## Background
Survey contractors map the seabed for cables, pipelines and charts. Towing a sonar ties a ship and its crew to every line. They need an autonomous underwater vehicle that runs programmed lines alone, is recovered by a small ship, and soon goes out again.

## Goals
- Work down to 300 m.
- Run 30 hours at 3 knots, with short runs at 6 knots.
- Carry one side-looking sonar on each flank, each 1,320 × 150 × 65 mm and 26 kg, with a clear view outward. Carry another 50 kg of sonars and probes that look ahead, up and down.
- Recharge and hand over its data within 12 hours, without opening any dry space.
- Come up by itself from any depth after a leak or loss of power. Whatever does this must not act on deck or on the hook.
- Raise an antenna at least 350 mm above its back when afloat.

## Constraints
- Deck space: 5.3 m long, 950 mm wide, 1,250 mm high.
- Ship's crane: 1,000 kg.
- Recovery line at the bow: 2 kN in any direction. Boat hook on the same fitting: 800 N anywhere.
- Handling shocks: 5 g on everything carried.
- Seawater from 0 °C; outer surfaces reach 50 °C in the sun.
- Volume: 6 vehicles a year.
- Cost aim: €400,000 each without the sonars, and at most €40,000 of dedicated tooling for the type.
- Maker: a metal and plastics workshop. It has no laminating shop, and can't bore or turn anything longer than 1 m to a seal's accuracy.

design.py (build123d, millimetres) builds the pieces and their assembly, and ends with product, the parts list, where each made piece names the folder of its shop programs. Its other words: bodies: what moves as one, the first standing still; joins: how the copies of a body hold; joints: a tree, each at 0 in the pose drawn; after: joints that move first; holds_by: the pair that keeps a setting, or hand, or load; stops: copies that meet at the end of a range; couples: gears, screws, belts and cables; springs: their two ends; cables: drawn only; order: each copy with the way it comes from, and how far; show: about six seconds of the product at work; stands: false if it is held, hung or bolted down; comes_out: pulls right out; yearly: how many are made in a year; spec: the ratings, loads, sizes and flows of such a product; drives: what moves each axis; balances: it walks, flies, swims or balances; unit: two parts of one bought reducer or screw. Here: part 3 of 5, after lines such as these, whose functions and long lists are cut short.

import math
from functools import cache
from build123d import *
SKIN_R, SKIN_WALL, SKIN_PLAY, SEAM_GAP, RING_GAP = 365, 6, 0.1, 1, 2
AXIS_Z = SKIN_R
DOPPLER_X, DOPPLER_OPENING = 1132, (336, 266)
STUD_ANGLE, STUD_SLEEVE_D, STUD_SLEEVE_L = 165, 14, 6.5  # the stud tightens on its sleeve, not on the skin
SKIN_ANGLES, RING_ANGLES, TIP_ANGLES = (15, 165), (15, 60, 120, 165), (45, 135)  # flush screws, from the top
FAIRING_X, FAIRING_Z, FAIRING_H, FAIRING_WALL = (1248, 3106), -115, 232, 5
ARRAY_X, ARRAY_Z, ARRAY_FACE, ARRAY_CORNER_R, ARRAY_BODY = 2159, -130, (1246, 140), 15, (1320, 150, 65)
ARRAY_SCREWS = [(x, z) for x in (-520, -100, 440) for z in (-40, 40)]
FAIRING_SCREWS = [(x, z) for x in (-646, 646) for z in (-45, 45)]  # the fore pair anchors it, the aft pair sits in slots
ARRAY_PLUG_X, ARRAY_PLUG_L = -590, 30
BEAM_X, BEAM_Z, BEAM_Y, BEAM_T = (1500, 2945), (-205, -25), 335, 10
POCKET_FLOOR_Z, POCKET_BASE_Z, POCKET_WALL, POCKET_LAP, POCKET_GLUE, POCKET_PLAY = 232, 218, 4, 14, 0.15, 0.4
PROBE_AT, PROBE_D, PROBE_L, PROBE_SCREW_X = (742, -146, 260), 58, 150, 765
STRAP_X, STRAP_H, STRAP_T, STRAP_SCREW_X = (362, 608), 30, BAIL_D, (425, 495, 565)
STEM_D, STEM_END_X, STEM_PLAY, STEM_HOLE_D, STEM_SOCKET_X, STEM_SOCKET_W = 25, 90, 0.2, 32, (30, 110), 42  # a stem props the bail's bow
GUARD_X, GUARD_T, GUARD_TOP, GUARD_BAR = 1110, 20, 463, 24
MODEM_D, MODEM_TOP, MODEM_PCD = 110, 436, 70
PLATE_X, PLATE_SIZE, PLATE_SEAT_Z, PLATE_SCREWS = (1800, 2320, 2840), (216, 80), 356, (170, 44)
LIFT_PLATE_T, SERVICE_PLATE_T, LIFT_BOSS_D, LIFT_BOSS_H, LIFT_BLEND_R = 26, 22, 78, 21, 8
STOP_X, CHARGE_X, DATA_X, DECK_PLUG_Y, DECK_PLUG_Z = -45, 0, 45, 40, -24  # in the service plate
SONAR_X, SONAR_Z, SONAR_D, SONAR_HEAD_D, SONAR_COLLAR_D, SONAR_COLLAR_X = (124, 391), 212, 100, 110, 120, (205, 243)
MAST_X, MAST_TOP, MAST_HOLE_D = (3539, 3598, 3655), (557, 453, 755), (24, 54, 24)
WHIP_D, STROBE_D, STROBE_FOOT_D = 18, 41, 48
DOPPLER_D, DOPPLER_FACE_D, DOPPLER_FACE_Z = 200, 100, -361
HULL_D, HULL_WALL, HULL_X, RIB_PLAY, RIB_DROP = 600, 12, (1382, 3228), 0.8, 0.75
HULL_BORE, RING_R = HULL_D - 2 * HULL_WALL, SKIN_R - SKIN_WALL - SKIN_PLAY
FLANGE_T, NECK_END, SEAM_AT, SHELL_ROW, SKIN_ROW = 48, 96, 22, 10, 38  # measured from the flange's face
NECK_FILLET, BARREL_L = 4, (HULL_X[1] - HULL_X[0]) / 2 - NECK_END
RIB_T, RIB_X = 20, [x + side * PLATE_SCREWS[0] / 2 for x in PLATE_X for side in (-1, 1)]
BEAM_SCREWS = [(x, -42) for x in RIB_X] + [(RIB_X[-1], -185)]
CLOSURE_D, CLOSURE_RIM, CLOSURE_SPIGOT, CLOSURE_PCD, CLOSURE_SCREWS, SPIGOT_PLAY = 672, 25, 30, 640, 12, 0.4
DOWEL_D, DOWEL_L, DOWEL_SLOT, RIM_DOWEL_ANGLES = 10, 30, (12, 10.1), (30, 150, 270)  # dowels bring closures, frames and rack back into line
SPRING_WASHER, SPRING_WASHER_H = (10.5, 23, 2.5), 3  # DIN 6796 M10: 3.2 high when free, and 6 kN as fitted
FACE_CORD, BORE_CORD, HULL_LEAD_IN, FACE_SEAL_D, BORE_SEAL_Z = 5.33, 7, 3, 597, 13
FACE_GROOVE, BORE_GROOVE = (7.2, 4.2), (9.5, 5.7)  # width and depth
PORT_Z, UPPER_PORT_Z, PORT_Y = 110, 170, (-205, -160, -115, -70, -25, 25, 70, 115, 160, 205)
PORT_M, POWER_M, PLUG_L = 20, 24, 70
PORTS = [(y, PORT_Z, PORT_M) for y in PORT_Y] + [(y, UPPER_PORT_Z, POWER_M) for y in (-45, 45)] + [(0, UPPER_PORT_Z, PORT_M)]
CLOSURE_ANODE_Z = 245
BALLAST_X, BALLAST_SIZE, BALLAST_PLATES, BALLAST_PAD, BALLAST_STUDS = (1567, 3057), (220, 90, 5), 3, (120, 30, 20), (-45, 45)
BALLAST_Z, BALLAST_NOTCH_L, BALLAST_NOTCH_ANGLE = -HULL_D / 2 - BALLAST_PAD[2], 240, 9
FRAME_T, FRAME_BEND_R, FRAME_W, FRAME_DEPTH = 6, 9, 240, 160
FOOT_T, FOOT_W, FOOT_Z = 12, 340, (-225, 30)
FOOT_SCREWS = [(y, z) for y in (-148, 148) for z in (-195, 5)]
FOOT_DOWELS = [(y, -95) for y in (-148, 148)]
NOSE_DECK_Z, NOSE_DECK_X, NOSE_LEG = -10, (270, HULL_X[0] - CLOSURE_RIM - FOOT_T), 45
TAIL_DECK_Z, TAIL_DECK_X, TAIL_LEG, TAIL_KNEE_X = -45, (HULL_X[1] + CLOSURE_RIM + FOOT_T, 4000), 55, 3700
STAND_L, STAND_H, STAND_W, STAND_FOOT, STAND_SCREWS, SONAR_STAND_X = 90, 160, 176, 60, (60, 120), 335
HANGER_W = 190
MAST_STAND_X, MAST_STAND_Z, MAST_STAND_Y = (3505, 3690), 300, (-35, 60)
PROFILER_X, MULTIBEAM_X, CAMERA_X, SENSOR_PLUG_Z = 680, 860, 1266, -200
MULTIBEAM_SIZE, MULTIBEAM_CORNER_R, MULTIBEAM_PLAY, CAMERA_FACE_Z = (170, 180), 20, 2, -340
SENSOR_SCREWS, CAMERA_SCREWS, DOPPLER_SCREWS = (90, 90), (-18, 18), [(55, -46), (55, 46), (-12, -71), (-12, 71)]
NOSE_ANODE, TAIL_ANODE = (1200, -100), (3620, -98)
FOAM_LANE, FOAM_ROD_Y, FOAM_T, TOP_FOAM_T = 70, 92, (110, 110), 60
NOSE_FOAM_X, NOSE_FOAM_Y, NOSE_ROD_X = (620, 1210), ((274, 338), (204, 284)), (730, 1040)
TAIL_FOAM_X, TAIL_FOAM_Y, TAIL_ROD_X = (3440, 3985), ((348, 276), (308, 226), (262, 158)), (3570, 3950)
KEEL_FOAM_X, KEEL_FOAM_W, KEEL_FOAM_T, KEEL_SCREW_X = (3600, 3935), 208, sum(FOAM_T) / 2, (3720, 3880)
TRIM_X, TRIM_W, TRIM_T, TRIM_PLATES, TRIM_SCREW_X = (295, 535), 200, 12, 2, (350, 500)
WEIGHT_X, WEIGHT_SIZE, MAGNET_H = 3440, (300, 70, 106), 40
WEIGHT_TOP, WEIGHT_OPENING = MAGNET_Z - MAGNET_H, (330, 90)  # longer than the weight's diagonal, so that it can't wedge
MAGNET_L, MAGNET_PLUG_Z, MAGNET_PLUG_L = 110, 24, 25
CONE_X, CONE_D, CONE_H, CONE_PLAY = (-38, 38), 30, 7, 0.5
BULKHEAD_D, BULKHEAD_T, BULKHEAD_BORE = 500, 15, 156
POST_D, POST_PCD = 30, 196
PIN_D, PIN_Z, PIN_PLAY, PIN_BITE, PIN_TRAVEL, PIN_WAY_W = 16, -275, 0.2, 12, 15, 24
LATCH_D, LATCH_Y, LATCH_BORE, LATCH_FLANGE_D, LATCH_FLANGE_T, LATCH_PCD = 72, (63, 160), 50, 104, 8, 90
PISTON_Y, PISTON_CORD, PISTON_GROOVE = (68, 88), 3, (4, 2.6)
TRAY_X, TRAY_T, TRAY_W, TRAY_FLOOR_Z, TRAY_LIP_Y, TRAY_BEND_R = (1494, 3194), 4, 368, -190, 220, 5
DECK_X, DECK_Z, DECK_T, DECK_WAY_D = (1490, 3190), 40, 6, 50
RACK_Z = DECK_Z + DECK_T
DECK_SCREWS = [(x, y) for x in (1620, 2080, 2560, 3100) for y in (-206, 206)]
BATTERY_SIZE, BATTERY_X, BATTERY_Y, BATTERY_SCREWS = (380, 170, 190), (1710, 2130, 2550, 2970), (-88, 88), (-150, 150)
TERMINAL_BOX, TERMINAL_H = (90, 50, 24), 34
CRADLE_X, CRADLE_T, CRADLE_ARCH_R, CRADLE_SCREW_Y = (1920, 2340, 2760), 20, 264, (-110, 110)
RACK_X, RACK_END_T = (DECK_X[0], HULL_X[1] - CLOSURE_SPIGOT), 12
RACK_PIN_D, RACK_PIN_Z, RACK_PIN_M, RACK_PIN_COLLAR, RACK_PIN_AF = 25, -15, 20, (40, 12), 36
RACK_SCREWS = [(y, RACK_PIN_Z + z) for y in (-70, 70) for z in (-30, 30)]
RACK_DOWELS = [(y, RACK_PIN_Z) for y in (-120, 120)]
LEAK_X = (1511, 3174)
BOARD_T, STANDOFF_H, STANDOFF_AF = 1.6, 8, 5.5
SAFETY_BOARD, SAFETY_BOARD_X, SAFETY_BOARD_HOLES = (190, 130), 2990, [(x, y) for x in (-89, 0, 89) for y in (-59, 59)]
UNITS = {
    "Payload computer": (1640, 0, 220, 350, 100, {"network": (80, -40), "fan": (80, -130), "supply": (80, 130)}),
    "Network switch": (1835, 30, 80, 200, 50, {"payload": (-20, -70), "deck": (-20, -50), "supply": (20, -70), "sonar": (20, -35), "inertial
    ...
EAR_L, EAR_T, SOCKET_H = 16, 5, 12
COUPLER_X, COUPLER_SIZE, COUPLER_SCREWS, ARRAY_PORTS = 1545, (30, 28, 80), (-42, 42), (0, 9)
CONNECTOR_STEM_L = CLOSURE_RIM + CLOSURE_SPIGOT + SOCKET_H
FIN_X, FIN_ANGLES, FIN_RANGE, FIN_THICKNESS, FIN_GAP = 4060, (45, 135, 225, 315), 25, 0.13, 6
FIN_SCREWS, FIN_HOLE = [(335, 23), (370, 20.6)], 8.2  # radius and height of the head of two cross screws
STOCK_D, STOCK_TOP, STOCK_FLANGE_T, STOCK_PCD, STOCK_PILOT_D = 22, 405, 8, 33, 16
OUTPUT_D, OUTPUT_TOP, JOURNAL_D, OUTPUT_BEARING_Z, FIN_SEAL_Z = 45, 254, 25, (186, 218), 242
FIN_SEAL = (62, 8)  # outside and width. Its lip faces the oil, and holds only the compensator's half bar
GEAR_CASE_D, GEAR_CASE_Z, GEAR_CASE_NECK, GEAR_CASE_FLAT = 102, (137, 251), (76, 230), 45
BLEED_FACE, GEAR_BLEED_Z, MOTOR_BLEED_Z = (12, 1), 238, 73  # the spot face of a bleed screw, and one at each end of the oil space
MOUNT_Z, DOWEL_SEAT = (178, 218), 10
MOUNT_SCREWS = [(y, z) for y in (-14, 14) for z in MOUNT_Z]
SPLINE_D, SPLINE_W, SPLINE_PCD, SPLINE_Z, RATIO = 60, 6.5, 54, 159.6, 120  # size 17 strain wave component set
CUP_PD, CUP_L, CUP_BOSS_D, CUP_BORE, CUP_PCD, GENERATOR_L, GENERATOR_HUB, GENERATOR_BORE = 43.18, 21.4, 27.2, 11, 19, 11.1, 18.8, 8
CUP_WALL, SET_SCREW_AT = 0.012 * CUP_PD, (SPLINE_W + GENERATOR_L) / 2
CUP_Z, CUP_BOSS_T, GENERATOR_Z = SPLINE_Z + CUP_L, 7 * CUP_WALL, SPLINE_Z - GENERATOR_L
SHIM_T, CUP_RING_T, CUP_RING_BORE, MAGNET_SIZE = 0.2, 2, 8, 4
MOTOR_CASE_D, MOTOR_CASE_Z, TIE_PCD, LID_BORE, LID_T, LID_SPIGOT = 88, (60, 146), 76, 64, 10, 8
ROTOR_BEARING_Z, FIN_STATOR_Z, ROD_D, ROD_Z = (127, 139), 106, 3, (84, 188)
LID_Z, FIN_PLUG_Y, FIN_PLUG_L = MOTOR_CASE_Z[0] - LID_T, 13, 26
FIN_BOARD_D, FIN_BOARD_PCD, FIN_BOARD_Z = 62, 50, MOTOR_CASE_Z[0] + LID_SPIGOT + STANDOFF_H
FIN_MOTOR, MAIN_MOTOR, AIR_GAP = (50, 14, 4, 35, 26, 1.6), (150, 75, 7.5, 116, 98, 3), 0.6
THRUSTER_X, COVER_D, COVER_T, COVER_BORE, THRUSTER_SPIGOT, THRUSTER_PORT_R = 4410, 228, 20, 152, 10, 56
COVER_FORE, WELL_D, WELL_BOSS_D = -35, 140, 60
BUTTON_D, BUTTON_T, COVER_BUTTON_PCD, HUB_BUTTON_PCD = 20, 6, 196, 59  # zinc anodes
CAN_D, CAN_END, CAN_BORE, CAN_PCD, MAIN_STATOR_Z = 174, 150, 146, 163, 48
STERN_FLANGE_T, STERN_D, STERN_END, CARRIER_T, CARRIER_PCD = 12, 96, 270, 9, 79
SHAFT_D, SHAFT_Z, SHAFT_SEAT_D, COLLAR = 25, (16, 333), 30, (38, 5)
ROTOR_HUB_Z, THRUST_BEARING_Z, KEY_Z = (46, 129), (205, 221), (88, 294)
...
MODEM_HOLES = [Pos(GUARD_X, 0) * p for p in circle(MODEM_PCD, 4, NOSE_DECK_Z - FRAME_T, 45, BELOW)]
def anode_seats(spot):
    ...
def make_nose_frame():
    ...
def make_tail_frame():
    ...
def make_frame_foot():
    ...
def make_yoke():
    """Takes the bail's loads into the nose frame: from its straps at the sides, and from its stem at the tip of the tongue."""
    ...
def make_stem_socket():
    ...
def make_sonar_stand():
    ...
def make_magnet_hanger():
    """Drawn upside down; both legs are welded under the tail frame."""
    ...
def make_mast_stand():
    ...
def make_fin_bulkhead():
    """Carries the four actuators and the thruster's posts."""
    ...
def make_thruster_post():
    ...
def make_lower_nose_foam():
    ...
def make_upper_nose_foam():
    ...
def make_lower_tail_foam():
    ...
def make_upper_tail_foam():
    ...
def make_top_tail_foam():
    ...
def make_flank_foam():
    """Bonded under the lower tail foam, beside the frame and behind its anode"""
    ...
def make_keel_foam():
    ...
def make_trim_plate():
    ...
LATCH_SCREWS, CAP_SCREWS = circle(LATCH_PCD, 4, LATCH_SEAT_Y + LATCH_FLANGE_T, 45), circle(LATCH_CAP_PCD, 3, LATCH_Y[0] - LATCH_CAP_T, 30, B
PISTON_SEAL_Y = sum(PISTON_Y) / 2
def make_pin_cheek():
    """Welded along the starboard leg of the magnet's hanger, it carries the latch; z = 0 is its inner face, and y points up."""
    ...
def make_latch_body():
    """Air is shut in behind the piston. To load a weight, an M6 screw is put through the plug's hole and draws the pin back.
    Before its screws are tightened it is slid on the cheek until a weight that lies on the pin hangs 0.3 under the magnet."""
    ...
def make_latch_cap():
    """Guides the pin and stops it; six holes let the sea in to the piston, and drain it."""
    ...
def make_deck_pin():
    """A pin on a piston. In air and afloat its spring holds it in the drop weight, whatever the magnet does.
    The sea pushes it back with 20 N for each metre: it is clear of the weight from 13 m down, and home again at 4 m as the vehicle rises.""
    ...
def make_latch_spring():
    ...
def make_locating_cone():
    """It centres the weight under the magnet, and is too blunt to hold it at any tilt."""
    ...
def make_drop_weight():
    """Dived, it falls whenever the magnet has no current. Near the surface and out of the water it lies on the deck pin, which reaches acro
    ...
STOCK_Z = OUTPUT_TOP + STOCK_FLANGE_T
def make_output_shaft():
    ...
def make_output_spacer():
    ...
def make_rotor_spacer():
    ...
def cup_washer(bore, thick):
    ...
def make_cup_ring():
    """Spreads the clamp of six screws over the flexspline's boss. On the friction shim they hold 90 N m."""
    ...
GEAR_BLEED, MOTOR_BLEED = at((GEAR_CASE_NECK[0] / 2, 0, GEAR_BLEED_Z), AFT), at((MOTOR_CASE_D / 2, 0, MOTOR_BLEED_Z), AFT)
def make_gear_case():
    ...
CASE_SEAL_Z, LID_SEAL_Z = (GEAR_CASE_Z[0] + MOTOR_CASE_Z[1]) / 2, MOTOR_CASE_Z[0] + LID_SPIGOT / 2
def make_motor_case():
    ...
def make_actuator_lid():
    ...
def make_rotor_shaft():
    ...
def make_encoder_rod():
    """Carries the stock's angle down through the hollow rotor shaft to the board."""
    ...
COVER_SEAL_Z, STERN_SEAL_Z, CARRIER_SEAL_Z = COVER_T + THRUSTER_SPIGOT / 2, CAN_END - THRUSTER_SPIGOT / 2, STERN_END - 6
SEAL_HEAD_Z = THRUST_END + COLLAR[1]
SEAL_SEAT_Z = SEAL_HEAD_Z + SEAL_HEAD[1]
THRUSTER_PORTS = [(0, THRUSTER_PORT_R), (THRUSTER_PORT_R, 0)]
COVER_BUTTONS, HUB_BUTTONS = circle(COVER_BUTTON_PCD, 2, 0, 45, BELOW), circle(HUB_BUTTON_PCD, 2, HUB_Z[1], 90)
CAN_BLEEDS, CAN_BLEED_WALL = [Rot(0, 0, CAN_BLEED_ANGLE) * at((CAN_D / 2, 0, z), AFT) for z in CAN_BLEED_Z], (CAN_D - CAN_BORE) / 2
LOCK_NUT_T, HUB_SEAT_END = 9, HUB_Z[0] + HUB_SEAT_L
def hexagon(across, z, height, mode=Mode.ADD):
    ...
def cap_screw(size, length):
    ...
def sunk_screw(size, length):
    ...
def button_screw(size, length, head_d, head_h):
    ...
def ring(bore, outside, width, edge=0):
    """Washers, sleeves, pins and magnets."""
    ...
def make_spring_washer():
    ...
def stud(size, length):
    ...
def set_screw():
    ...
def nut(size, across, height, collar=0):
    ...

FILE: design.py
def make_standoff():
    with BuildPart() as part:
        Cylinder(0.59 * STANDOFF_AF, STANDOFF_H, align=UP)
        chamfer(part.edges().filter_by(GeomType.CIRCLE), 0.08 * STANDOFF_AF)
        with BuildSketch():
            RegularPolygon(STANDOFF_AF / 2, 6, major_radius=False, rotation=30)
        extrude(amount=STANDOFF_H, mode=Mode.INTERSECT)
        with Locations((0, 0, STANDOFF_H)):
            hole(3, 6)
        turned(stepped(-6, (2.4, 3, -5.7), (3, -0.75), (2.35, 0)), edge=0)
    return part.part


def circlip(shaft):
    root, thick, wide = CIRCLIPS[shaft]
    with BuildPart() as part:
        with BuildSketch():
            with Locations((0, 0.2 * wide)):
                Circle(root / 2 + 0.8 * wide)
            with Locations((0, -root / 2)):
                Rectangle(4 * wide, 2.4 * wide)
            Circle(root / 2, mode=Mode.SUBTRACT)
            Rectangle(1.4 * wide, root, align=(Align.CENTER, Align.MAX), mode=Mode.SUBTRACT)
        extrude(amount=thick)
    return part.part


def parallel_key(length):
    with BuildPart() as key:
        with BuildSketch():
            SlotOverall(length, KEY_W)
        extrude(amount=KEY_H)
    return key.part


def inner_ring(name):
    bore, _, width, shoulder = BEARINGS[name]
    return ring(bore, shoulder, width, 0.3)


def outer_ring(name):
    _, outside, width, shoulder = BEARINGS[name]
    return ring(shoulder + 0.6, outside, width, 0.3)


def o_ring(bore, cord):
    with BuildPart() as part:
        Torus((bore + cord) / 2, cord / 2)
    return part.part


def gland_ring(bore, cord):
    """An O-ring as it sits in a spigot's groove, squeezed between root and bore."""
    return o_ring(bore - GLANDS[cord][1] - cord, cord)


def lip_seal(shaft, outside, width):
    """The lip's open side faces +z."""
    r, room = shaft / 2, (outside - shaft) / 2
    case = [(0.93, 0), (1, 0.1), (1, 0.9), (0.93, 1), (0.76, 1), (0.72, 0.95), (0.72, 0.28)]
    lip = [(0.3, 0.28), (0.25, 0.42), (0.4, 0.6), (0.36, 0.88), (0.23, 0.95), (0, 0.72), (0.2, 0.28), (0.22, 0)]
    with BuildPart() as seal:
        with BuildSketch(Plane.XZ):
            Polygon(*[(r + a * room, b * width) for a, b in case], *[(r + a * width, b * width) for a, b in lip], align=None)
        revolve(axis=Axis.Z)
    return seal.part


def make_seal_head():
    """Bellows, spring and carbon ring; the bellows is stretched onto the shaft and turns with it, and the ring presses on the seat at +z."""
    outside, length = SEAL_HEAD
    with BuildPart() as head:
        turned(stepped(0, (outside - 4, 3), (outside, length - 8), (outside - 4, length - 2), (SHAFT_SEAT_D + 8, length)), stepped(0, (SHAFT_SEAT_D - 0.08, 8), (SHAFT_SEAT_D + 2, length)), 0.3)
    return head.part


def stator(motor):
    """Stack and end windings; the leads and Hall sensors are at -z."""
    outside, stack, winding, bore, _, rim = motor
    with BuildPart() as part:
        turned(stepped(-winding, (outside - 2 * rim, 0), (outside, stack), (outside - 2 * rim, stack + winding)),
               stepped(-winding, (bore + 2.6, 0), (bore, stack), (bore + 2.6, stack + winding)), 0)
        for z in (-winding, stack + winding):
            with Locations((0, 0, z)), PolarLocations((outside + bore) / 4, 18):
                Box((outside - bore) / 2, outside / 60, 1.5 * winding, mode=Mode.SUBTRACT)
    return part.part


def rotor(motor):
    _, stack, _, bore, shaft, _ = motor
    with BuildPart() as part:
        turned(stepped(-2, (bore - 2 * AIR_GAP, stack + 2)), stepped(-2, (shaft, stack + 2)), 0)
        with Locations((0, 0, stack / 2)), PolarLocations(bore / 2 - AIR_GAP, 20):
            Box((bore - shaft) / 3, 0.5, stack + 4, mode=Mode.SUBTRACT)
    return part.part


def make_circular_spline():
    """The set's cup hangs towards -z, and its motor comes from above."""
    with BuildPart() as part:
        Cylinder(SPLINE_D / 2, SPLINE_W, align=UP)
        chamfer(part.edges().filter_by(GeomType.CIRCLE), 0.01 * SPLINE_D)
        Hole(0.501 * CUP_PD)
        with PolarLocations(SPLINE_PCD / 2, 12):
            Hole(3.5 / 2)
    return part.part


def make_flexspline():
    r, t, low, boss = 0.4965 * CUP_PD, CUP_WALL, -CUP_L, CUP_BOSS_D / 2
    with BuildPart() as cup:
        with BuildSketch(Plane.XZ):
            Polygon((0, low), (boss, low), (boss, low + t / 2), (r - 4 * t, low + t / 2), (r - t / 2, low + 4 * t), (r - t / 2, -t), (r, 0), (r, SPLINE_W), (r - 1.5 * t, SPLINE_W),
                    (r - 1.5 * t, -t), (r - 1.5 * t, low + 4.5 * t), (r - 4.5 * t, low + 1.5 * t), (boss, low + 1.5 * t), (boss, low + CUP_BOSS_T), (0, low + CUP_BOSS_T), align=None)
        revolve(axis=Axis.Z)
        Hole(CUP_BORE / 2)
        with PolarLocations(CUP_PCD / 2, 6):
            Hole(3.5 / 2)
    return cup.part


SET_SCREWS = [at((0, 0, SET_SCREW_AT), way) for way in (PORT, AFT)]


def make_wave_generator():
    ball, race = 0.07 * CUP_PD, 0.41 * CUP_PD
    with BuildPart() as plug:
        Cylinder(0.475 * CUP_PD, SPLINE_W - 0.3, align=UP)
        with BuildSketch(Plane.XY.offset(SPLINE_W)):
            Circle(race + 0.4 * ball)
            Circle(race - 0.4 * ball, mode=Mode.SUBTRACT)
        extrude(amount=-SPLINE_W / 2, mode=Mode.SUBTRACT)
        with Locations((0, 0, SPLINE_W / 2)), PolarLocations(race, 23):
            Sphere(ball / 2)
        Cylinder(GENERATOR_HUB / 2, GENERATOR_L, align=UP)
        Hole(GENERATOR_BORE / 2)
        with Locations(*SET_SCREWS):
            Cylinder(3 / 2, GENERATOR_HUB / 2, align=UP, mode=Mode.SUBTRACT)
    return plug.part


def fitting(size, thread_l, across, body_d, length, way_d=0):
    """A bulkhead connector with its plug, a valve or a sensor: the stud points to -z."""
    with BuildPart() as part:
        turned(stepped(-thread_l, (size, 0), (body_d, 0.55 * length), (0.85 * body_d, 0.8 * length), (0.85 * body_d, 0.55 * body_d, length)))
        hexagon(across, 0, min(0.3 * length, 10))
        if way_d:
            Hole(way_d / 2)
    return part.part


def hull_fitting(size, across, body_d, length):
    """Its stem reaches through the closure, and ends in a socket that stands free on the dry side."""
    head = fitting(size, 20, across, body_d, length)
    with BuildPart() as part:
        add(head)
        turned(stepped(-CONNECTOR_STEM_L, (size - 2, 0)))
    return part.part


def socket(length, d=18):
    """A keyed socket with its plug, at each current location."""
    Cylinder(d / 2, length, align=UP)


def make_array():
    """Its back lies on z = 0."""
    length, height, thick = ARRAY_BODY
    with BuildPart() as array:
        with BuildSketch():
            RectangleRounded(length, height, 8)
        extrude(amount=thick)
        with BuildSketch(Plane.XY.offset(thick)):
            RectangleRounded(*ARRAY_FACE, ARRAY_CORNER_R)
        extrude(amount=FAIRING_WALL + 0.5)
        with Locations(at((ARRAY_PLUG_X, 0, 0), BELOW)):
            socket(ARRAY_PLUG_L, 22)
        with Locations(*[at((x, y, 0), BELOW) for x, y in ARRAY_SCREWS]):
            hole(8, 18)
        with Locations(*[(x, y, thick) for x, y in FAIRING_SCREWS]):
            hole(5, 14)
    return array.part


SONAR_PLUG = (SONAR_X[1] + 25, 0, SONAR_Z - 25)
SONAR_FOOT_Z = NOSE_DECK_Z + STAND_H


def make_obstacle_sonar():
    with BuildPart() as sonar:
        with BuildSketch(Plane.XZ) as section:
            Polygon(*[(x, SONAR_Z + r) for r, x in [(0, SONAR_X[0]), *stepped(SONAR_X[0], (SONAR_HEAD_D, SONAR_COLLAR_X[0]), (SONAR_COLLAR_D, SONAR_COLLAR_X[1]), (SONAR_D, SONAR_X[1])), (0, SONAR_X[1])][::-1]], align=None)
            fillet(section.vertices().group_by(Axis.X)[0].sort_by(Axis.Y)[-1], 20)
            fillet(section.vertices().group_by(Axis.Y)[-1], 3)
        revolve(axis=Axis((0, 0, SONAR_Z), AFT))
        with Locations((SONAR_STAND_X, 0, SONAR_FOOT_Z)):
            Box(STAND_L - 10, 50, 25, align=UP)
            Box(STAND_L - 10, STAND_SCREWS[1] + 18, 6, align=UP)
            with Locations(*[(x, y, 6) for x, y in corners(STAND_SCREWS)]):
                hole(CLEARANCE[6], 6)
        with Locations(at(SONAR_PLUG, FORE)):
            socket(30)
    return sonar.part


MODEM_PLUG = (GUARD_X - 20, -MODEM_D / 2 - 20, 250)


def make_modem():
    with BuildPart() as modem:
        turned(stepped(NOSE_DECK_Z, (MODEM_D, MODEM_TOP)), edge=4)
        with Locations(at(tuple(Vector(MODEM_PLUG) - Vector(GUARD_X, 0, 0)), STARBOARD)):
            socket(30)
        with Locations(*circle(MODEM_PCD, 4, NOSE_DECK_Z, 45, BELOW)):
            hole(6, 16)
    return modem.part


SENSOR_Z = NOSE_DECK_Z - FRAME_T


def hang(holes, plug_y):
    """Finishes a sensor that hangs under the nose frame: tapped holes on top, and a plug on one side."""
    with Locations(at((0, plug_y, SENSOR_PLUG_Z), (0, -math.copysign(1, plug_y), 0))):
        socket(35)
    with Locations(*[(x, y, SENSOR_Z) for x, y in holes]):
        hole(6, 17)


def make_doppler_log():
    cone_z = DOPPLER_FACE_Z + (DOPPLER_D - DOPPLER_FACE_D) / 2 * tan(30)
    with BuildPart() as log:
        turned(stepped(DOPPLER_FACE_Z, (DOPPLER_FACE_D, DOPPLER_D, cone_z), (DOPPLER_D, cone_z + 50), (DOPPLER_D - 20, SENSOR_Z - 12)))
        with Locations(*[(x, y, SENSOR_Z) for x, y in DOPPLER_SCREWS]):
            Cylinder(10, 14, align=DOWN)
        with Locations(*[Rot(0, 0, a) * Location(((DOPPLER_D + DOPPLER_FACE_D) / 4, 0, (cone_z + DOPPLER_FACE_Z) / 2), (0, 150, 0)) for a in range(45, 360, 90)]):
            hole(46, 5)  # the four beams
        hang(DOPPLER_SCREWS, 115)
    return log.part


def make_multibeam():
    """Its potted face lies flush in the skin."""
    with BuildPart() as sounder:
        with BuildSketch(Plane.XY.offset(SENSOR_Z)):
            RectangleRounded(*MULTIBEAM_SIZE, MULTIBEAM_CORNER_R)
        extrude(amount=-SKIN_R)
        revolve(Pos(-MULTIBEAM_X, 0, 0) * nose_section(), Axis.X, mode=Mode.INTERSECT)
        hang(corners(SENSOR_SCREWS), -115)
    return sounder.part


def make_profiler():
    """Its waves are 15 times as long as the skin is thick, or more, and pass through it."""
    with BuildPart() as profiler:
        turned(stepped(SENSOR_Z - 225, (180, SENSOR_Z)), edge=6)
        hang(corners(SENSOR_SCREWS), -115)
    return profiler.part


def make_camera():
    with BuildPart() as camera:
        turned(stepped(CAMERA_FACE_Z, (64, CAMERA_FACE_Z + 35), (56, SENSOR_Z)), stepped(CAMERA_FACE_Z, (44, CAMERA_FACE_Z + 4), (0, SENSOR_Z)), 1)
        hang([(0, y) for y in CAMERA_SCREWS], 55)
    return camera.part


def make_water_probe():
    """Its axis is z, and y points up."""
    with BuildPart() as probe:
        turned(stepped(0, (PROBE_D, 37), (PROBE_D - 6, 41), (PROBE_D, 85), (PROBE_D - 16, PROBE_L - 30), (18, PROBE_L)), edge=1)
        with Locations(at((0, -PROBE_D / 2, PROBE_SCREW_X - PROBE_AT[0]), PORT)):
            hole(5, 14)
    return probe.part


MAST_STUD_L = 40

def mast(top, d, foot_d, foot_h):
    with BuildPart() as part:
        turned(stepped(-MAST_STUD_L, (13, -20), (16, 0), (foot_d, foot_h), (foot_d, d, foot_h + 12), (d, top - MAST_STAND_Z)), edge=0)
        fillet(part.edges().sort_by(Axis.Z)[-1], 0.42 * d)
    return part.part


def deck_fitting(plug_d):
    """Screws into the service plate from below and ends flush with it; it is worked from above."""
    with BuildPart() as part:
        turned(stepped(-38, (30, -10), (26, 0), (PORT_M, SERVICE_PLATE_T)))
        hexagon(30, -10, 10)
        with Locations(at((0, DECK_PLUG_Y, DECK_PLUG_Z), PORT)):
            socket(DECK_PLUG_Y - 10, plug_d)
    return part.part


def make_grommet():
    with BuildPart() as grommet:
        turned(stepped(-3, (DECK_WAY_D - 2, DECK_WAY_D + 3, 0), (DECK_WAY_D, DECK_T), (DECK_WAY_D + 8, DECK_T + 3)), stepped(-3, (DECK_WAY_D - 12, DECK_T + 3)), 1)
    return grommet.part


def make_release_magnet():
    """Drawn upside down."""
    with BuildPart() as magnet:
        Box(MAGNET_L, 90, MAGNET_H, align=UP)
        Box(STAND_L - 10, STAND_SCREWS[1] + 18, 6, align=UP)
        with Locations(*[(x, 0, MAGNET_H) for x in CONE_X]):
            hole(5, 12)
        with Locations(at((-MAGNET_L / 2, 0, MAGNET_PLUG_Z), FORE)):
            socket(MAGNET_PLUG_L, 14)
        with Locations(*[(x, y, 6) for x, y in corners(STAND_SCREWS)]):
            hole(CLEARANCE[6], 6)
    return magnet.part


HOSE_Z, HOSE_BARB_L = 14, 16


def make_compensator():
    """A sprung oil reservoir that screws into the thruster's cover and feeds the fin actuators.

    With the tail level, oil is pumped in at its valve, and each of the five housings is bled at its highest screws until it runs clear; the seals never see a vacuum.
    At 300 m the 0.15 litre of air that may stay behind and the cold take 0.2 of its 0.5 litre."""
    with BuildPart() as part:
        turned(stepped(-12, (16, 0), (22, 14), (COMPENSATOR_D, COMPENSATOR_L)), edge=1)
        hexagon(27, 0, 12)
        with Locations(*[Rot(0, 0, -angle) * Pos(FIN_PLUG_Y, HOSE_Z, COMPENSATOR_L) for angle in FIN_ANGLES]):
            socket(HOSE_BARB_L, 9)
        with Locations(at((0, 0, -12), BELOW)):
            hole(6, 30)
    return part.part


def make_anode():
    with BuildPart() as anode:
        turned(stepped(0, (60, 50, 24)), stepped(0, (CLEARANCE[6], 12), (13, 24)))
    return anode.part


def make_button_anode():
    with BuildPart() as anode:
        turned(stepped(0, (BUTTON_D, BUTTON_D - 3, BUTTON_T)))
        with Locations((0, 0, BUTTON_T)):
            countersunk(5, BUTTON_T)
    return anode.part


def make_battery():
    length, width, height = BATTERY_SIZE
    with BuildPart() as battery:
        with BuildSketch():
            RectangleRounded(length, width, 8)
        extrude(amount=height)
        with Locations((0, 0, height)):
            Box(*TERMINAL_BOX, align=UP)  # plus, minus and signal sockets at both ends and on top
            socket(TERMINAL_H, 34)
        with Locations(*[at((x, 0, 0), BELOW) for x in BATTERY_SCREWS]):
            hole(8, 19)
    return battery.part


def make_leak_probe():
    with BuildPart() as probe:
        Box(24, 30, 16, align=DOWN)
        with Locations((0, -9, -16), (0, 9, -16)):
            Cylinder(1.5, 70, align=DOWN)
        hole(5, 14)
    return probe.part


END_SOCKET_L, RADIO_Y = 20, (-185, -150, -115)


def rack_unit(name, ends=(), sides=False):
    """A cased unit on two ears; ends are (side, y) of the sockets in its end faces."""
    x, y, length, width, height, sockets = UNITS[name]
    with BuildPart() as unit:
        with BuildSketch():
            RectangleRounded(length, width, 4)
        extrude(amount=height)
        Box(length + 2 * EAR_L, width - 8, EAR_T, align=UP)
        with Locations(*[(hx - x, hy - y, EAR_T) for hx, hy in ear_holes(name)]):
            hole(CLEARANCE[5], EAR_T)
        with Locations(*[(sx, sy, height) for sx, sy in sockets.values()]):
            socket(SOCKET_H, 16)
        for side, across in ends:
            with Locations(at((side * length / 2, across - y, PORT_Z - RACK_Z), (side, 0, 0))):
                socket(END_SOCKET_L, 20)
        if sides:
            with Locations(*[at((0, side * width / 2, PORT_Z - RACK_Z), (0, side, 0)) for side in (-1, 1)]):
                socket(END_SOCKET_L, 20)
        if name == "Isolator":
            with Locations((-5, 0, height)):
                Cylinder(22, 6, align=UP)
                Box(40, 12, 24, align=UP)  # its handle
        if name == "Fan":
            with Locations((0, 0, height)):
                hole(width - 22, height - 2 * EAR_T)
    return unit.part


def make_array_coupler():
    """Breaks an array's lead at the front of the rack, where a hand reaches it."""
    length, width, _ = COUPLER_SIZE
    with BuildPart() as coupler:
        Box(*COUPLER_SIZE, align=UP)
        Box(COUPLER_SCREWS[1] - COUPLER_SCREWS[0] + EAR_L, width, EAR_T, align=UP)
        with Locations(*[(x, 0, EAR_T) for x in COUPLER_SCREWS]):
            hole(CLEARANCE[5], EAR_T)
        with Locations(*[at((side * length / 2, 0, PORT_Z - RACK_Z), (side, 0, 0)) for side in (-1, 1)]):
            socket(END_SOCKET_L, 20)
    return coupler.part


# ---------------------------------------------------------------- Where the copies go, in hull coordinates

HULL = Pos(0, 0, AXIS_Z)
HERE = Location()
ENDS = [at((HULL_X[0], 0, 0), AFT), at((HULL_X[1], 0, 0), FORE, PORT)]
FACE_X = (HULL_X[0] - CLOSURE_RIM, HULL_X[1] + CLOSURE_RIM)
FINS = [around(FIN_X, 0, angle) for angle in FIN_ANGLES]
THRUSTER = at((THRUSTER_X, 0, 0), AFT)
SHAFT = THRUSTER * Rot(0, 0, BLADE_PHASE)
SONAR_STAND, MAGNET_STAND = Pos(SONAR_STAND_X, 0, NOSE_DECK_Z), at((WEIGHT_X, 0, TAIL_DECK_Z - FRAME_T), BELOW)
FLANKS = [at((ARRAY_X, side * (BEAM_Y + BEAM_T), ARRAY_Z), (0, side, 0)) for side in (-1, 1)]
FORE_PORTS, AFT_PORTS = ([at((x, y, z), way) for y, z, _ in PORTS] for x, way in zip(FACE_X, (FORE, AFT)))
THRUSTER_PLUGS = [THRUSTER * at((x, y, COVER_FORE), BELOW) for x, y in THRUSTER_PORTS]
DEPTH_PORT, VACUUM_PORT, RELIEF_PORT = 6, 10, 11  # fore
HALL_PORT, KEY_PORT, CHARGE_PORT, MOTOR_PORT, DATA_PORT = 8, 9, 10, 11, 12  # aft
FOAM_TOPS = [Pos(x, side * FOAM_ROD_Y, NOSE_DECK_Z + sum(FOAM_T)) for x in NOSE_ROD_X for side in (-1, 1)]
FOAM_TOPS += [at((x, 0, TAIL_DECK_Z - FRAME_T - 2 * KEEL_FOAM_T), BELOW) for x in KEEL_SCREW_X]
TAIL_FOAM_TOPS = [Pos(x, side * FOAM_ROD_Y, TAIL_DECK_Z + sum(FOAM_T) + TOP_FOAM_T) for x in TAIL_ROD_X for side in (-1, 1)]
FOAM_GRIP, TRIM_GRIP = sum(FOAM_T) + FRAME_T, TRIM_PLATES * TRIM_T + FRAME_T
TRIM_HEADS = [at((x, 0, NOSE_DECK_Z - TRIM_GRIP), BELOW) for x in TRIM_SCREW_X]
# Seats and threads are masked when a piece is coated, so the bolted frames, posts, cases and closures are all in metal contact with these anodes
ANODES = anode_seats(NOSE_ANODE) + anode_seats(TAIL_ANODE) + [end * at((0, CLOSURE_ANODE_Z, -CLOSURE_RIM), BELOW) for end in ENDS]
BUTTONS = [THRUSTER * seat for seat in COVER_BUTTONS] + [SHAFT * seat for seat in HUB_BUTTONS]
CLOSURE_SEATS = [end * seat for end in ENDS for seat in circle(CLOSURE_PCD, CLOSURE_SCREWS, -CLOSURE_RIM, 15, BELOW)]
BALLAST_SEATS = [at((x + dx, 0, BALLAST_Z), BELOW) for x in BALLAST_X for dx in BALLAST_STUDS]
CONE_SEATS = [at((WEIGHT_X + x, 0, WEIGHT_TOP), BELOW) for x in CONE_X]
REDUCER_SEAT = at((0, 0, SPLINE_Z), BELOW)
LATCH = at((WEIGHT_X, 0, PIN_Z), STARBOARD, FORE)


def lift(z):
    return Pos(0, 0, z)


def within(frames, places):
    return [frame * place for frame in frames for place in places]


def in_fins(*places):
    return within(FINS, places)


def foam_places(z):
    return [lift(z), lift(z) * Rot(180, 0, 0)]


PLACES = {
    "Barrel": [ENDS[0] * lift(NECK_END + k * BARREL_L) * Rot(0, 0, 90 - 180 * k) for k in (0, 1)],  # their seams lie to either side, clear of the skids
    "Hull rib": [at((x, 0, 0), AFT) for x in RIB_X],
    "Hull flange": ENDS,
    "Flange dowel": within(ENDS, [dowel * lift(-DOWEL_L / 2) for dowel in RIM_DOWELS]),
    "Ballast pad": [Pos(x, 0, BALLAST_Z) for x in BALLAST_X],
    "Ballast stud": within(BALLAST_SEATS, [lift(42)]),
    "Ballast plate": [Pos(x, 0, BALLAST_Z - (k + 0.5) * BALLAST_SIZE[2]) for k in range(BALLAST_PLATES) for x in BALLAST_X],
    "Ballast nut": within(BALLAST_SEATS, [lift(BALLAST_PLATES * BALLAST_SIZE[2])]),
    "Closure": ENDS,
    "Face seal": within(ENDS, [lift(-FACE_GROOVE[1] / 2)]),
    "Bore seal": within(ENDS, [lift(BORE_SEAL_Z)]),
    "Spring washer": CLOSURE_SEATS,
    "Closure screw": within(CLOSURE_SEATS, [lift(SPRING_WASHER_H)]),
    "Connector": [FORE_PORTS[k] for k in range(len(PORT_Y)) if k != DEPTH_PORT] + AFT_PORTS[:len(PORT_Y)] + [AFT_PORTS[DATA_PORT]],
    "Power connector": [AFT_PORTS[CHARGE_PORT], AFT_PORTS[MOTOR_PORT]],
    "Thruster power connector": THRUSTER_PLUGS[:1],
    "Thruster signal connector": THRUSTER_PLUGS[1:],
    "Blanking plug": [FORE_PORTS[DATA_PORT]],
    "Depth sensor": [FORE_PORTS[DEPTH_PORT]],
    "Vacuum port": [FORE_PORTS[VACUUM_PORT]],
    "Relief valve": [FORE_PORTS[RELIEF_PORT]],
    "Cradle": [at((x, 0, 0), AFT) for x in CRADLE_X],
    "Cradle screw": [Pos(x, y, TRAY_FLOOR_Z) for x, y in CRADLE_HOLES],
    "Leak probe": [Pos(x, 0, TRAY_BOTTOM_Z) for x in LEAK_X],
    "Leak probe screw": [Pos(x, 0, TRAY_FLOOR_Z) for x in LEAK_X],
    "Battery": [Pos(x, y, TRAY_FLOOR_Z) for x in BATTERY_X for y in BATTERY_Y],
    "Battery screw": [at((x, y, TRAY_BOTTOM_Z), BELOW) for x, y in BATTERY_HOLES],
    "Rack deck": [lift(DECK_Z)],
    "Grommet": [Pos(x, y, DECK_Z) for x, y in DECK_WAYS],
    "Deck screw": [at((x, y, DECK_Z - TRAY_T), BELOW) for x, y in DECK_SCREWS],
    "Rack end": [at((x, 0, 0), AFT) for x in (RACK_X[0], RACK_X[1] - RACK_END_T)],
    "Rack screw": [at((RACK_X[1] - RACK_END_T, y, z), FORE) for y, z in RACK_SCREWS],
    "Rack dowel": [at((RACK_X[1] + DOWEL_L / 2, y, z), FORE) for y, z in RACK_DOWELS],
    "Rack pin": [ENDS[0] * Pos(0, RACK_PIN_Z, CLOSURE_SPIGOT)],
    **{name: [Pos(x, y, RACK_Z)] for name, (x, y, *_) in UNITS.items()},
    "Array coupler": [Pos(COUPLER_X, PORT_Y[k], RACK_Z) for k in ARRAY_PORTS],
    "Unit screw": [Pos(x, y, RACK_Z + EAR_T) for x, y in UNIT_HOLES],
    "Rack standoff": [Pos(x, y, RACK_Z) for x, y in BOARD_POSTS],
    "Safety board": [Pos(SAFETY_BOARD_X, 0, RACK_Z + STANDOFF_H)],
    "Safety board screw": [Pos(x, y, RACK_Z + STANDOFF_H + BOARD_T) for x, y in BOARD_POSTS],
    "Frame foot": within(ENDS, [lift(-CLOSURE_RIM - FOOT_T)]),
    "Foot screw": within(ENDS, [at((y, z, -CLOSURE_RIM - FOOT_T), BELOW) for y, z in FOOT_SCREWS]),
    "Foot dowel": within(ENDS, [at((y, z, DOWEL_L / 2 - CLOSURE_RIM), BELOW) for y, z in FOOT_DOWELS]),
    "Stem socket": [at((STEM_SOCKET_X[0], 0, 0), FORE)],
    "Sonar stand": [SONAR_STAND],
    "Magnet hanger": [MAGNET_STAND],
    "Pin cheek": [LATCH * lift(HANGER_W / 2)],
    "Stand screw": within([SONAR_STAND, MAGNET_STAND], [Pos(x, y, STAND_H + 6) for x, y in corners(STAND_SCREWS)]),
    "Guard": [Pos(GUARD_X, 0, 0)],
    "Guard screw": [at((GUARD_X + x, 0, SENSOR_Z), BELOW) for x in GUARD_SCREW_X],
    "Modem": [Pos(GUARD_X, 0, 0)],
    "Modem screw": MODEM_HOLES,
    "Profiler": [Pos(PROFILER_X, 0, 0)],
    "Multibeam": [Pos(MULTIBEAM_X, 0, 0)],
    "Doppler log": [Pos(DOPPLER_X, 0, 0)],
    "Camera": [Pos(CAMERA_X, 0, 0)],
    "Sensor screw": [Pos(x, y, NOSE_DECK_Z) for x, y in SENSOR_HOLES],
    "Anode": ANODES,
    "Anode screw": within(ANODES, [lift(12)]),
    "Button anode": BUTTONS,
    "Button screw": within(BUTTONS, [lift(BUTTON_T)]),
    "Lower nose foam": foam_places(NOSE_DECK_Z + FOAM_T[0] / 2),
    "Upper nose foam": foam_places(NOSE_DECK_Z + FOAM_T[0] + FOAM_T[1] / 2),
    "Lower tail foam": foam_places(TAIL_DECK_Z + FOAM_T[0] / 2),
    "Upper tail foam": foam_places(TAIL_DECK_Z + FOAM_T[0] + FOAM_T[1] / 2),
    "Top tail foam": foam_places(TAIL_DECK_Z + sum(FOAM_T) + TOP_FOAM_T / 2),
    "Flank foam": foam_places(TAIL_DECK_Z - FOAM_T[0] / 2),
    "Keel foam": [lift(TAIL_DECK_Z - FRAME_T - (k + 0.5) * KEEL_FOAM_T) for k in (0, 1)],
    "Foam washer": FOAM_TOPS + TAIL_FOAM_TOPS,
    "Foam screw": within(FOAM_TOPS, [lift(2.5)]),
    "Foam rod": within(TAIL_FOAM_TOPS, [lift(18)]),
    "Foam nut": within(FOAM_TOPS, [at((0, 0, -FOAM_GRIP), BELOW)]) + within(TAIL_FOAM_TOPS, [at((0, 0, -FOAM_GRIP - TOP_FOAM_T), BELOW), lift(2.5)]),
    "Trim plate": [lift(SENSOR_Z - (k + 0.5) * TRIM_T) for k in range(TRIM_PLATES)],
    "Trim screw": TRIM_HEADS,
    "Trim nut": within(TRIM_HEADS, [at((0, 0, -TRIM_GRIP), BELOW)]),
    "Short antenna": [Pos(MAST_X[0], 0, MAST_STAND_Z)],
    "Strobe": [Pos(MAST_X[1], 0, MAST_STAND_Z)],
    "Tall antenna": [Pos(MAST_X[2], 0, MAST_STAND_Z)],
    "Mast nut": [at((x, 0, MAST_STAND_Z - FRAME_T), BELOW) for x in MAST_X],
    "Release magnet": [MAGNET_STAND * lift(STAND_H)],
    "Locating cone": CONE_SEATS,
    "Cone screw": within(CONE_SEATS, [lift(CONE_H)]),
    "Drop weight": [Pos(WEIGHT_X, 0, WEIGHT_TOP)],
    **dict.fromkeys(["Deck pin", "Latch body", "Latch cap"], [LATCH]),
    "Piston seal": [LATCH * lift(PISTON_SEAL_Y)],
    "Latch spring": [LATCH * lift(PISTON_Y[1])],
    "Latch plug": [LATCH * lift(LATCH_Y[1])],
    "Latch cap screw": within([LATCH], CAP_SCREWS),
    "Latch screw": within([LATCH], LATCH_SCREWS),
    "Fin bulkhead": [at((TAIL_DECK_X[1], 0, 0), AFT)],
    "Thruster post": within([at((POST_X[0], 0, 0), AFT)], circle(POST_PCD, 4)),
    "Fore post screw": within([at((TAIL_DECK_X[1], 0, 0), FORE)], circle(POST_PCD, 4)),
    "Aft post screw": within([THRUSTER], circle(POST_PCD, 4, COVER_T)),
    "Gear case": FINS,
    "Mount screw": in_fins(*[at((-GEAR_CASE_FLAT - BULKHEAD_T, y, z), FORE) for y, z in MOUNT_SCREWS]),
    "Mount dowel": in_fins(*[at((DOWEL_SEAT - GEAR_CASE_FLAT, 0, z), FORE) for z in MOUNT_Z]),
    "Output bearing inner": in_fins(*map(lift, OUTPUT_BEARING_Z)),
    "Output bearing outer": in_fins(*map(lift, OUTPUT_BEARING_Z)),
    "Output spacer": in_fins(lift(OUTPUT_BEARING_Z[0] + BEARINGS["6005"][2])),
    "Bleed screw": within(in_fins(GEAR_BLEED, MOTOR_BLEED) + within([THRUSTER], CAN_BLEEDS), [lift(-BLEED_FACE[1])]),
    "Fin seal": in_fins(at((0, 0, FIN_SEAL_Z + FIN_SEAL[1]), BELOW)),
    "Output shaft": FINS,
    "Output circlip": in_fins(at((0, 0, OUTPUT_BEARING_Z[0]), BELOW)),
    **dict.fromkeys(["Circular spline", "Flexspline", "Wave generator"], in_fins(REDUCER_SEAT)),
    "Spline screw": in_fins(*circle(SPLINE_PCD, 12, SPLINE_Z - SPLINE_W, 0, BELOW)),
    "Friction shim": in_fins(lift(CUP_Z)),
    "Cup ring": in_fins(lift(CUP_Z - CUP_BOSS_T - CUP_RING_T)),
    "Cup screw": in_fins(*circle(CUP_PCD, 6, CUP_Z - CUP_BOSS_T - CUP_RING_T, 0, BELOW)),
    "Generator set screw": in_fins(*[REDUCER_SEAT * place * lift(GENERATOR_BORE / 2 + 5) for place in SET_SCREWS]),
    "Generator circlip": in_fins(lift(SPLINE_Z)),
    "Motor case": FINS,
    "Case seal": in_fins(lift(CASE_SEAL_Z)),
    "Rotor bearing inner": in_fins(*map(lift, ROTOR_BEARING_Z)),
    "Rotor bearing outer": in_fins(*map(lift, ROTOR_BEARING_Z)),
    "Rotor spacer": in_fins(lift(ROTOR_BEARING_Z[0] + BEARINGS["6901"][2])),
    "Rotor shaft": FINS,
    "Rotor circlip": in_fins(lift(ROTOR_BEARING_Z[1] + BEARINGS["6901"][2])),
    "Fin stator": in_fins(lift(FIN_STATOR_Z)),
    "Fin rotor": in_fins(lift(FIN_STATOR_Z)),
    "Encoder rod": in_fins(lift(ROD_Z[0])),
    "Encoder magnet": in_fins(lift(ROD_Z[0] - MAGNET_SIZE)),
    "Actuator lid": FINS,
    "Lid seal": in_fins(lift(LID_SEAL_Z)),
    "Tie screw": in_fins(*circle(TIE_PCD, 4, LID_Z, 45, BELOW)),
    "Fin connector": in_fins(at((0, FIN_PLUG_Y, LID_Z), BELOW)),
    "Oil barb": in_fins(at((0, -FIN_PLUG_Y, LID_Z), BELOW)),
    "Fin standoff": in_fins(*circle(FIN_BOARD_PCD, 3, FIN_BOARD_Z - STANDOFF_H)),
    "Fin board": in_fins(lift(FIN_BOARD_Z)),
    "Fin board screw": in_fins(*circle(FIN_BOARD_PCD, 3, FIN_BOARD_Z + BOARD_T)),
    "Stock dowel": in_fins(*circle(STOCK_PCD, 1, OUTPUT_TOP - DOWEL_SEAT)),
    "Fin stock": FINS,
    "Stock screw": in_fins(*circle(STOCK_PCD, 4, STOCK_Z, 45)),
    "Fin": FINS,
    "Fin screw": in_fins(*[at((0, y, r), STARBOARD) for r, y in FIN_SCREWS]),
    **dict.fromkeys(["Thruster cover", "Thruster can", "Stern tube", "Seal carrier", "Tip ring"], [THRUSTER]),
    **dict.fromkeys(["Propeller shaft", "Rotor hub", "Propeller hub"], [SHAFT]),
    "Cover seal": [THRUSTER * lift(COVER_SEAL_Z)],
    "Stern seal": [THRUSTER * lift(STERN_SEAL_Z)],
    "Carrier seal": [THRUSTER * lift(CARRIER_SEAL_Z)],
    "Cover screw": within([THRUSTER], circle(CAN_PCD, 6, 0, 15, BELOW)),
    "Stern screw": within([THRUSTER], circle(CAN_PCD, 6, CAN_END + STERN_FLANGE_T, 15)),
    "Carrier screw": within([THRUSTER], circle(CARRIER_PCD, 4, STERN_END + CARRIER_T)),
    "Main stator": [THRUSTER * lift(MAIN_STATOR_Z)],
    "Main rotor": [SHAFT * lift(MAIN_STATOR_Z)],
    **dict.fromkeys(["Fore bearing inner", "Fore bearing outer"], [THRUSTER * lift(SHAFT_Z[0])]),
    **dict.fromkeys(["Thrust bearing inner", "Thrust bearing outer"], [THRUSTER * lift(z) for z in THRUST_BEARING_Z]),
    "Lock nut": [SHAFT * lift(THRUST_BEARING_Z[0] - LOCK_NUT_T)],
    "Shaft seal": [SHAFT * lift(SEAL_HEAD_Z)],
    "Seal seat": [THRUSTER * lift(SEAL_SEAT_Z)],
    "Shaft circlip": [SHAFT * at((0, 0, ROTOR_HUB_Z[0]), BELOW)],
    "Rotor key": [SHAFT * at((0, SHAFT_D / 2 - KEY_SEAT, KEY_Z[0]), STARBOARD, ABOVE)],
    "Propeller key": [SHAFT * at((0, SHAFT_D / 2 - KEY_SEAT, KEY_Z[1]), STARBOARD, ABOVE)],
    "Propeller washer": [SHAFT * lift(HUB_SEAT_END)],
    "Propeller nut": [SHAFT * lift(HUB_SEAT_END + HUB_WASHER_T)],
    "Blade": [SHAFT * at((0, 0, BLADE_Z), (side, 0, 0), ABOVE) for side in (-1, 1)],
    "Blade screw": within([SHAFT], circle(2 * BLADE_SCREW_R, 2, HUB_Z[1])),
    "Compensator": [at((THRUSTER_X + COVER_FORE, 0, 0), FORE, PORT)],
    "Array beam": [at((0, side * (BEAM_Y + BEAM_T / 2), 0), PORT) for side in (-1, 1)],
    "Beam screw": [at((x, side * (BEAM_Y + BEAM_T), z), (0, side, 0)) for side in (-1, 1) for x, z in BEAM_SCREWS],
    "Array": FLANKS,
    "Array screw": within(FLANKS, [at((x, y, -BEAM_T), BELOW) for x, y in ARRAY_SCREWS]),
    "Fairing screw": within(FLANKS, [Pos(x, y, ARRAY_BODY[2] + FAIRING_WALL) for x, y in FAIRING_SCREWS]),
    "Lifting plate": [Pos(x, 0, PLATE_SEAT_Z) for x in PLATE_X[::2]],
    "Service plate": [Pos(PLATE_X[1], 0, PLATE_SEAT_Z)],
    "Key switch": [Pos(PLATE_X[1] + STOP_X, 0, PLATE_SEAT_Z)],
    "Charging socket": [Pos(PLATE_X[1] + CHARGE_X, 0, PLATE_SEAT_Z) * Rot(0, 0, 180)],
    "Data socket": [Pos(PLATE_X[1] + DATA_X, 0, PLATE_SEAT_Z)],
    "Plate screw": [Pos(x + dx, y, PLATE_SEAT_Z + 11) for x in PLATE_X for dx, y in corners(PLATE_SCREWS)],
    "Water probe": [at(PROBE_AT, AFT)],
    "Probe screw": [at((PROBE_SCREW_X, PROBE_AT[1], POCKET_BASE_Z), BELOW)],
    "Skin screw": [around(x, SKIN_R, side * a) for side in (1, -1) for x, a in MID_SCREWS + [(x, a) for x in (HULL_X[0] + SHELL_ROW, HULL_X[1] - SHELL_ROW) for a in RING_ANGLES]] + [on_tail_tip(a) for a in both_sides(TIP_ANGLES)],
    **STRAP_COPIES,
    "Seam insert": within(SEAM_SCREWS, [lift(-STRAP_DEPTH)]),
    "Seam screw": SEAM_SCREWS,
    "Stud sleeve": [around(x, RING_R, a) for x in STUD_X for a in both_sides([STUD_ANGLE])],
    "Belly stud": [around(x, RING_R + STUD_SLEEVE_L, a) for x in STUD_X for a in both_sides([STUD_ANGLE])],
    "Bail stem": [at((0, 0, 0), AFT)],
    "Bail strap": [HERE, OVER],
    "Strap screw": [Rot(turn, 0, 0) * on_ogive(x, -STRAP_T) for turn in (0, 180) for x in STRAP_SCREW_X],
}


def copies(name, shape):
    return [HULL * place * shape for place in PLACES.get(name, [HERE])]


if __name__ == "__main__":
    assembly = Compound(children=[
        *copies("Barrel", make_barrel()),  # Barrel
        *copies("Hull rib", make_hull_rib()),  # Hull rib
        *copies("Hull flange", make_hull_flange()),  # Hull flange
        *copies("Flange dowel", ring(0, DOWEL_D, DOWEL_L, 1)),  # Flange dowel
        *copies("Ballast pad", make_ballast_pad()),  # Ballast pad
        *copies("Ballast stud", stud(8, 60)),  # Ballast stud
        *copies("Ballast plate", make_ballast_plate()),  # Ballast plate
        *copies("Ballast nut", nut(8, 13, 6.8, 2.4)),  # Ballast nut
        *copies("Closure", make_closure()),  # Closure
        *copies("Face seal", o_ring(FACE_SEAL_D, FACE_CORD)),  # Face seal
        *copies("Bore seal", o_ring(HULL_BORE - BORE_GROOVE[1] - BORE_CORD, BORE_CORD)),  # Bore seal
        *copies("Spring washer", make_spring_washer()),  # Spring washer
        *copies("Closure screw", cap_screw(10, 50)),  # Closure screw
        *copies("Connector", hull_fitting(PORT_M, 27, 25, PLUG_L)),  # Connector
        *copies("Power connector", hull_fitting(POWER_M, 32, 30, PLUG_L)),  # Power connector
        *copies("Depth sensor", hull_fitting(PORT_M, 27, 25, 45)),  # Depth sensor
        *copies("Vacuum port", fitting(POWER_M, 20, 32, 26, 28)),  # Vacuum port
        *copies("Relief valve", fitting(POWER_M, 20, 32, 30, 36)),  # Relief valve
        *copies("Blanking plug", fitting(PORT_M, 20, 27, 25, 24)),  # Blanking plug
        *copies("Battery tray", make_battery_tray()),  # Battery tray

        *copies("Rack end", make_rack_end()),  # Rack end
        *copies("Rack screw", cap_screw(10, 30)),  # Rack screw
        *copies("Rack dowel", ring(0, DOWEL_D, DOWEL_L, 1)),  # Rack dowel
        *copies("Rack pin", make_rack_pin()),  # Rack pin
        *copies("Cradle", make_cradle()),  # Cradle
        *copies("Cradle screw", button_screw(4.8, 25, 9.1, 4)),  # Cradle screw
        *copies("Leak probe", make_leak_probe()),  # Leak probe
        *copies("Leak probe screw", cap_screw(5, 16)),  # Leak probe screw
        *copies("Battery", make_battery()),  # Battery
        *copies("Battery screw", cap_screw(8, 20)),  # Battery screw
        *copies("Rack deck", make_rack_deck()),  # Rack deck
        *copies("Grommet", make_grommet()),  # Grommet
        *copies("Deck screw", cap_screw(6, 10)),  # Deck screw
        *copies("Payload computer", rack_unit("Payload computer", [(-1, y) for y in PORT_Y[1:-1]])),  # Payload computer
        *copies("Network switch", rack_unit("Network switch")),  # Network switch
        *copies("Fan", rack_unit("Fan")),  # Fan
        *copies("Sonar electronics", rack_unit("Sonar electronics", sides=True)),  # Sonar electronics
        *copies("Inertial unit", rack_unit("Inertial unit")),  # Inertial unit
        *copies("Vehicle computer", rack_unit("Vehicle computer")),  # Vehicle computer
        *copies("Battery manager", rack_unit("Battery manager")),  # Battery manager
        *copies("Isolator", rack_unit("Isolator")),  # Isolator
        *copies("Fuse block", rack_unit("Fuse block")),  # Fuse block
        *copies("Contactor", rack_unit("Contactor")),  # Contactor
        *copies("Converter", rack_unit("Converter")),  # Converter
        *copies("Branch fuses", rack_unit("Branch fuses")),  # Branch fuses
        *copies("Thruster drive", rack_unit("Thruster drive", [(1, PORT_Y[HALL_PORT])])),  # Thruster drive
        *copies("Radio", rack_unit("Radio", [(1, y) for y in RADIO_Y])),  # Radio
        *copies("Array coupler", make_array_coupler()),  # Array coupler
        *copies("Unit screw", cap_screw(5, 12)),  # Unit screw
        *copies("Rack standoff", make_standoff()),  # Rack standoff
        *copies("Safety board", make_safety_board()),  # Safety board
        *copies("Safety board screw", cap_screw(3, 6)),  # Safety board screw
        *copies("Frame foot", make_frame_foot()),  # Frame foot
        *copies("Foot screw", cap_screw(10, 30)),  # Foot screw
        *copies("Foot dowel", ring(0, DOWEL_D, DOWEL_L, 1)),  # Foot dowel
        *copies("Nose frame", make_nose_frame()),  # Nose frame
        *copies("Yoke", make_yoke()),  # Yoke
        *copies("Stem socket", make_stem_socket()),  # Stem socket
        *copies("Sonar stand", make_sonar_stand()),  # Sonar stand
        *copies("Magnet hanger", make_magnet_hanger()),  # Magnet hanger
        *copies("Pin cheek", make_pin_cheek()),  # Pin cheek
        *copies("Stand screw", cap_screw(6, 12)),  # Stand screw
        *copies("Obstacle sonar", make_obstacle_sonar()),  # Obstacle sonar
        *copies("Guard", make_guard()),  # Guard
        *copies("Guard screw", cap_screw(8, 25)),  # Guard screw
        *copies("Modem", make_modem()),  # Modem
        *copies("Modem screw", cap_screw(6, 20)),  # Modem screw
        *copies("Profiler", make_profiler()),  # Profiler
        *copies("Multibeam", make_multibeam()),  # Multibeam
        *copies("Doppler log", make_doppler_log()),  # Doppler log
        *copies("Camera", make_camera()),  # Camera
        *copies("Sensor screw", sunk_screw(6, 20)),  # Sensor screw
        *copies("Anode", make_anode()),  # Anode
        *copies("Anode screw", cap_screw(6, 20)),  # Anode screw
        *copies("Button anode", make_button_anode()),  # Button anode
        *copies("Button screw", sunk_screw(5, 16)),  # Button screw
        *copies("Lower nose foam", make_lower_nose_foam()),  # Lower nose foam
        *copies("Upper nose foam", make_upper_nose_foam()),  # Upper nose foam
        *copies("Lower tail foam", make_lower_tail_foam()),  # Lower tail foam
        *copies("Upper tail foam", make_upper_tail_foam()),  # Upper tail foam
        *copies("Top tail foam", make_top_tail_foam()),  # Top tail foam
        *copies("Flank foam", make_flank_foam()),  # Flank foam
        *copies("Keel foam", make_keel_foam()),  # Keel foam
        *copies("Trim plate", make_trim_plate()),  # Trim plate
        *copies("Trim screw", cap_screw(10, 45)),  # Trim screw
        *copies("Trim nut", nut(10, 16, 8.4, 3)),  # Trim nut
        *copies("Foam washer", ring(10.5, 40, 2.5)),  # Foam washer
        *copies("Foam screw", cap_screw(10, 240)),  # Foam screw
        *copies("Foam rod", stud(10, 320)),  # Foam rod
        *copies("Foam nut", nut(10, 16, 8.4, 3)),  # Foam nut
        *copies("Tail frame", make_tail_frame()),  # Tail frame
        *copies("Mast stand", make_mast_stand()),  # Mast stand
        *copies("Short antenna", mast(MAST_TOP[0], WHIP_D, 34, 30)),  # Short antenna
        *copies("Strobe", mast(MAST_TOP[1], STROBE_D, STROBE_FOOT_D, 70)),  # Strobe
        *copies("Tall antenna", mast(MAST_TOP[2], WHIP_D, 34, 30)),  # Tall antenna
        *copies("Mast nut", nut(16, 24, 8)),  # Mast nut
        *copies("Release magnet", make_release_magnet()),  # Release magnet
        *copies("Locating cone", make_locating_cone()),  # Locating cone
        *copies("Cone screw", sunk_screw(5, 16)),  # Cone screw
        *copies("Drop weight", make_drop_weight()),  # Drop weight
        *copies("Deck pin", make_deck_pin()),  # Deck pin
        *copies("Piston seal", o_ring(LATCH_BORE - PISTON_GROOVE[1] - PISTON_CORD, PISTON_CORD)),  # Piston seal
        *copies("Latch spring", make_latch_spring()),  # Latch spring
        *copies("Latch body", make_latch_body()),  # Latch body
        *copies("Latch cap", make_latch_cap()),  # Latch cap
        *copies("Latch cap screw", cap_screw(5, 25)),  # Latch cap screw
        *copies("Latch plug", cap_screw(8, 8)),  # Latch plug
        *copies("Latch screw", cap_screw(6, 20)),  # Latch screw
        *copies("Fin bulkhead", make_fin_bulkhead()),  # Fin bulkhead
        *copies("Thruster post", make_thruster_post()),  # Thruster post
        *copies("Fore post screw", cap_screw(10, 35)),  # Fore post screw
        *copies("Aft post screw", cap_screw(10, 40)),  # Aft post screw
        *copies("Gear case", make_gear_case()),  # Gear case
        *copies("Mount screw", cap_screw(6, 25)),  # Mount screw
        *copies("Mount dowel", ring(0, 6, 18, 0.6)),  # Mount dowel
        *copies("Output bearing inner", inner_ring("6005")),  # Output bearing inner
        *copies("Output bearing outer", outer_ring("6005")),  # Output bearing outer
        *copies("Output spacer", make_output_spacer()),  # Output spacer
        *copies("Bleed screw", cap_screw(5, 8)),  # Bleed screw
        *copies("Fin seal", lip_seal(OUTPUT_D, *FIN_SEAL)),  # Fin seal
        *copies("Output shaft", make_output_shaft()),  # Output shaft
        *copies("Output circlip", circlip(JOURNAL_D)),  # Output circlip
        *copies("Circular spline", make_circular_spline()),  # Circular spline
        *copies("Flexspline", make_flexspline()),  # Flexspline
        *copies("Wave generator", make_wave_generator()),  # Wave generator
        *copies("Spline screw", cap_screw(3, 12)),  # Spline screw
        *copies("Friction shim", cup_washer(CUP_BORE, SHIM_T)),  # Friction shim
        *copies("Cup ring", make_cup_ring()),  # Cup ring
        *copies("Cup screw", cap_screw(3, 12)),  # Cup screw
        *copies("Generator set screw", set_screw()),  # Generator set screw
        *copies("Generator circlip", circlip(GENERATOR_BORE)),  # Generator circlip
        *copies("Motor case", make_motor_case()),  # Motor case
        *copies("Case seal", gland_ring(SPLINE_D, 2)),  # Case seal
        *copies("Rotor bearing inner", inner_ring("6901")),  # Rotor bearing inner
        *copies("Rotor bearing outer", outer_ring("6901")),  # Rotor bearing outer
        *copies("Rotor spacer", make_rotor_spacer()),  # Rotor spacer
        *copies("Rotor shaft", make_rotor_shaft()),  # Rotor shaft
        *copies("Rotor circlip", circlip(12)),  # Rotor circlip
        *copies("Fin stator", stator(FIN_MOTOR)),  # Fin stator
        *copies("Fin rotor", rotor(FIN_MOTOR)),  # Fin rotor
        *copies("Encoder rod", make_encoder_rod()),  # Encoder rod
        *copies("Encoder magnet", ring(0, MAGNET_SIZE, MAGNET_SIZE)),  # Encoder magnet
        *copies("Actuator lid", make_actuator_lid()),  # Actuator lid
        *copies("Lid seal", gland_ring(LID_BORE, 2)),  # Lid seal
        *copies("Tie screw", cap_screw(5, 100)),  # Tie screw
        *copies("Fin connector", fitting(12, 12, 15, 14, FIN_PLUG_L)),  # Fin connector
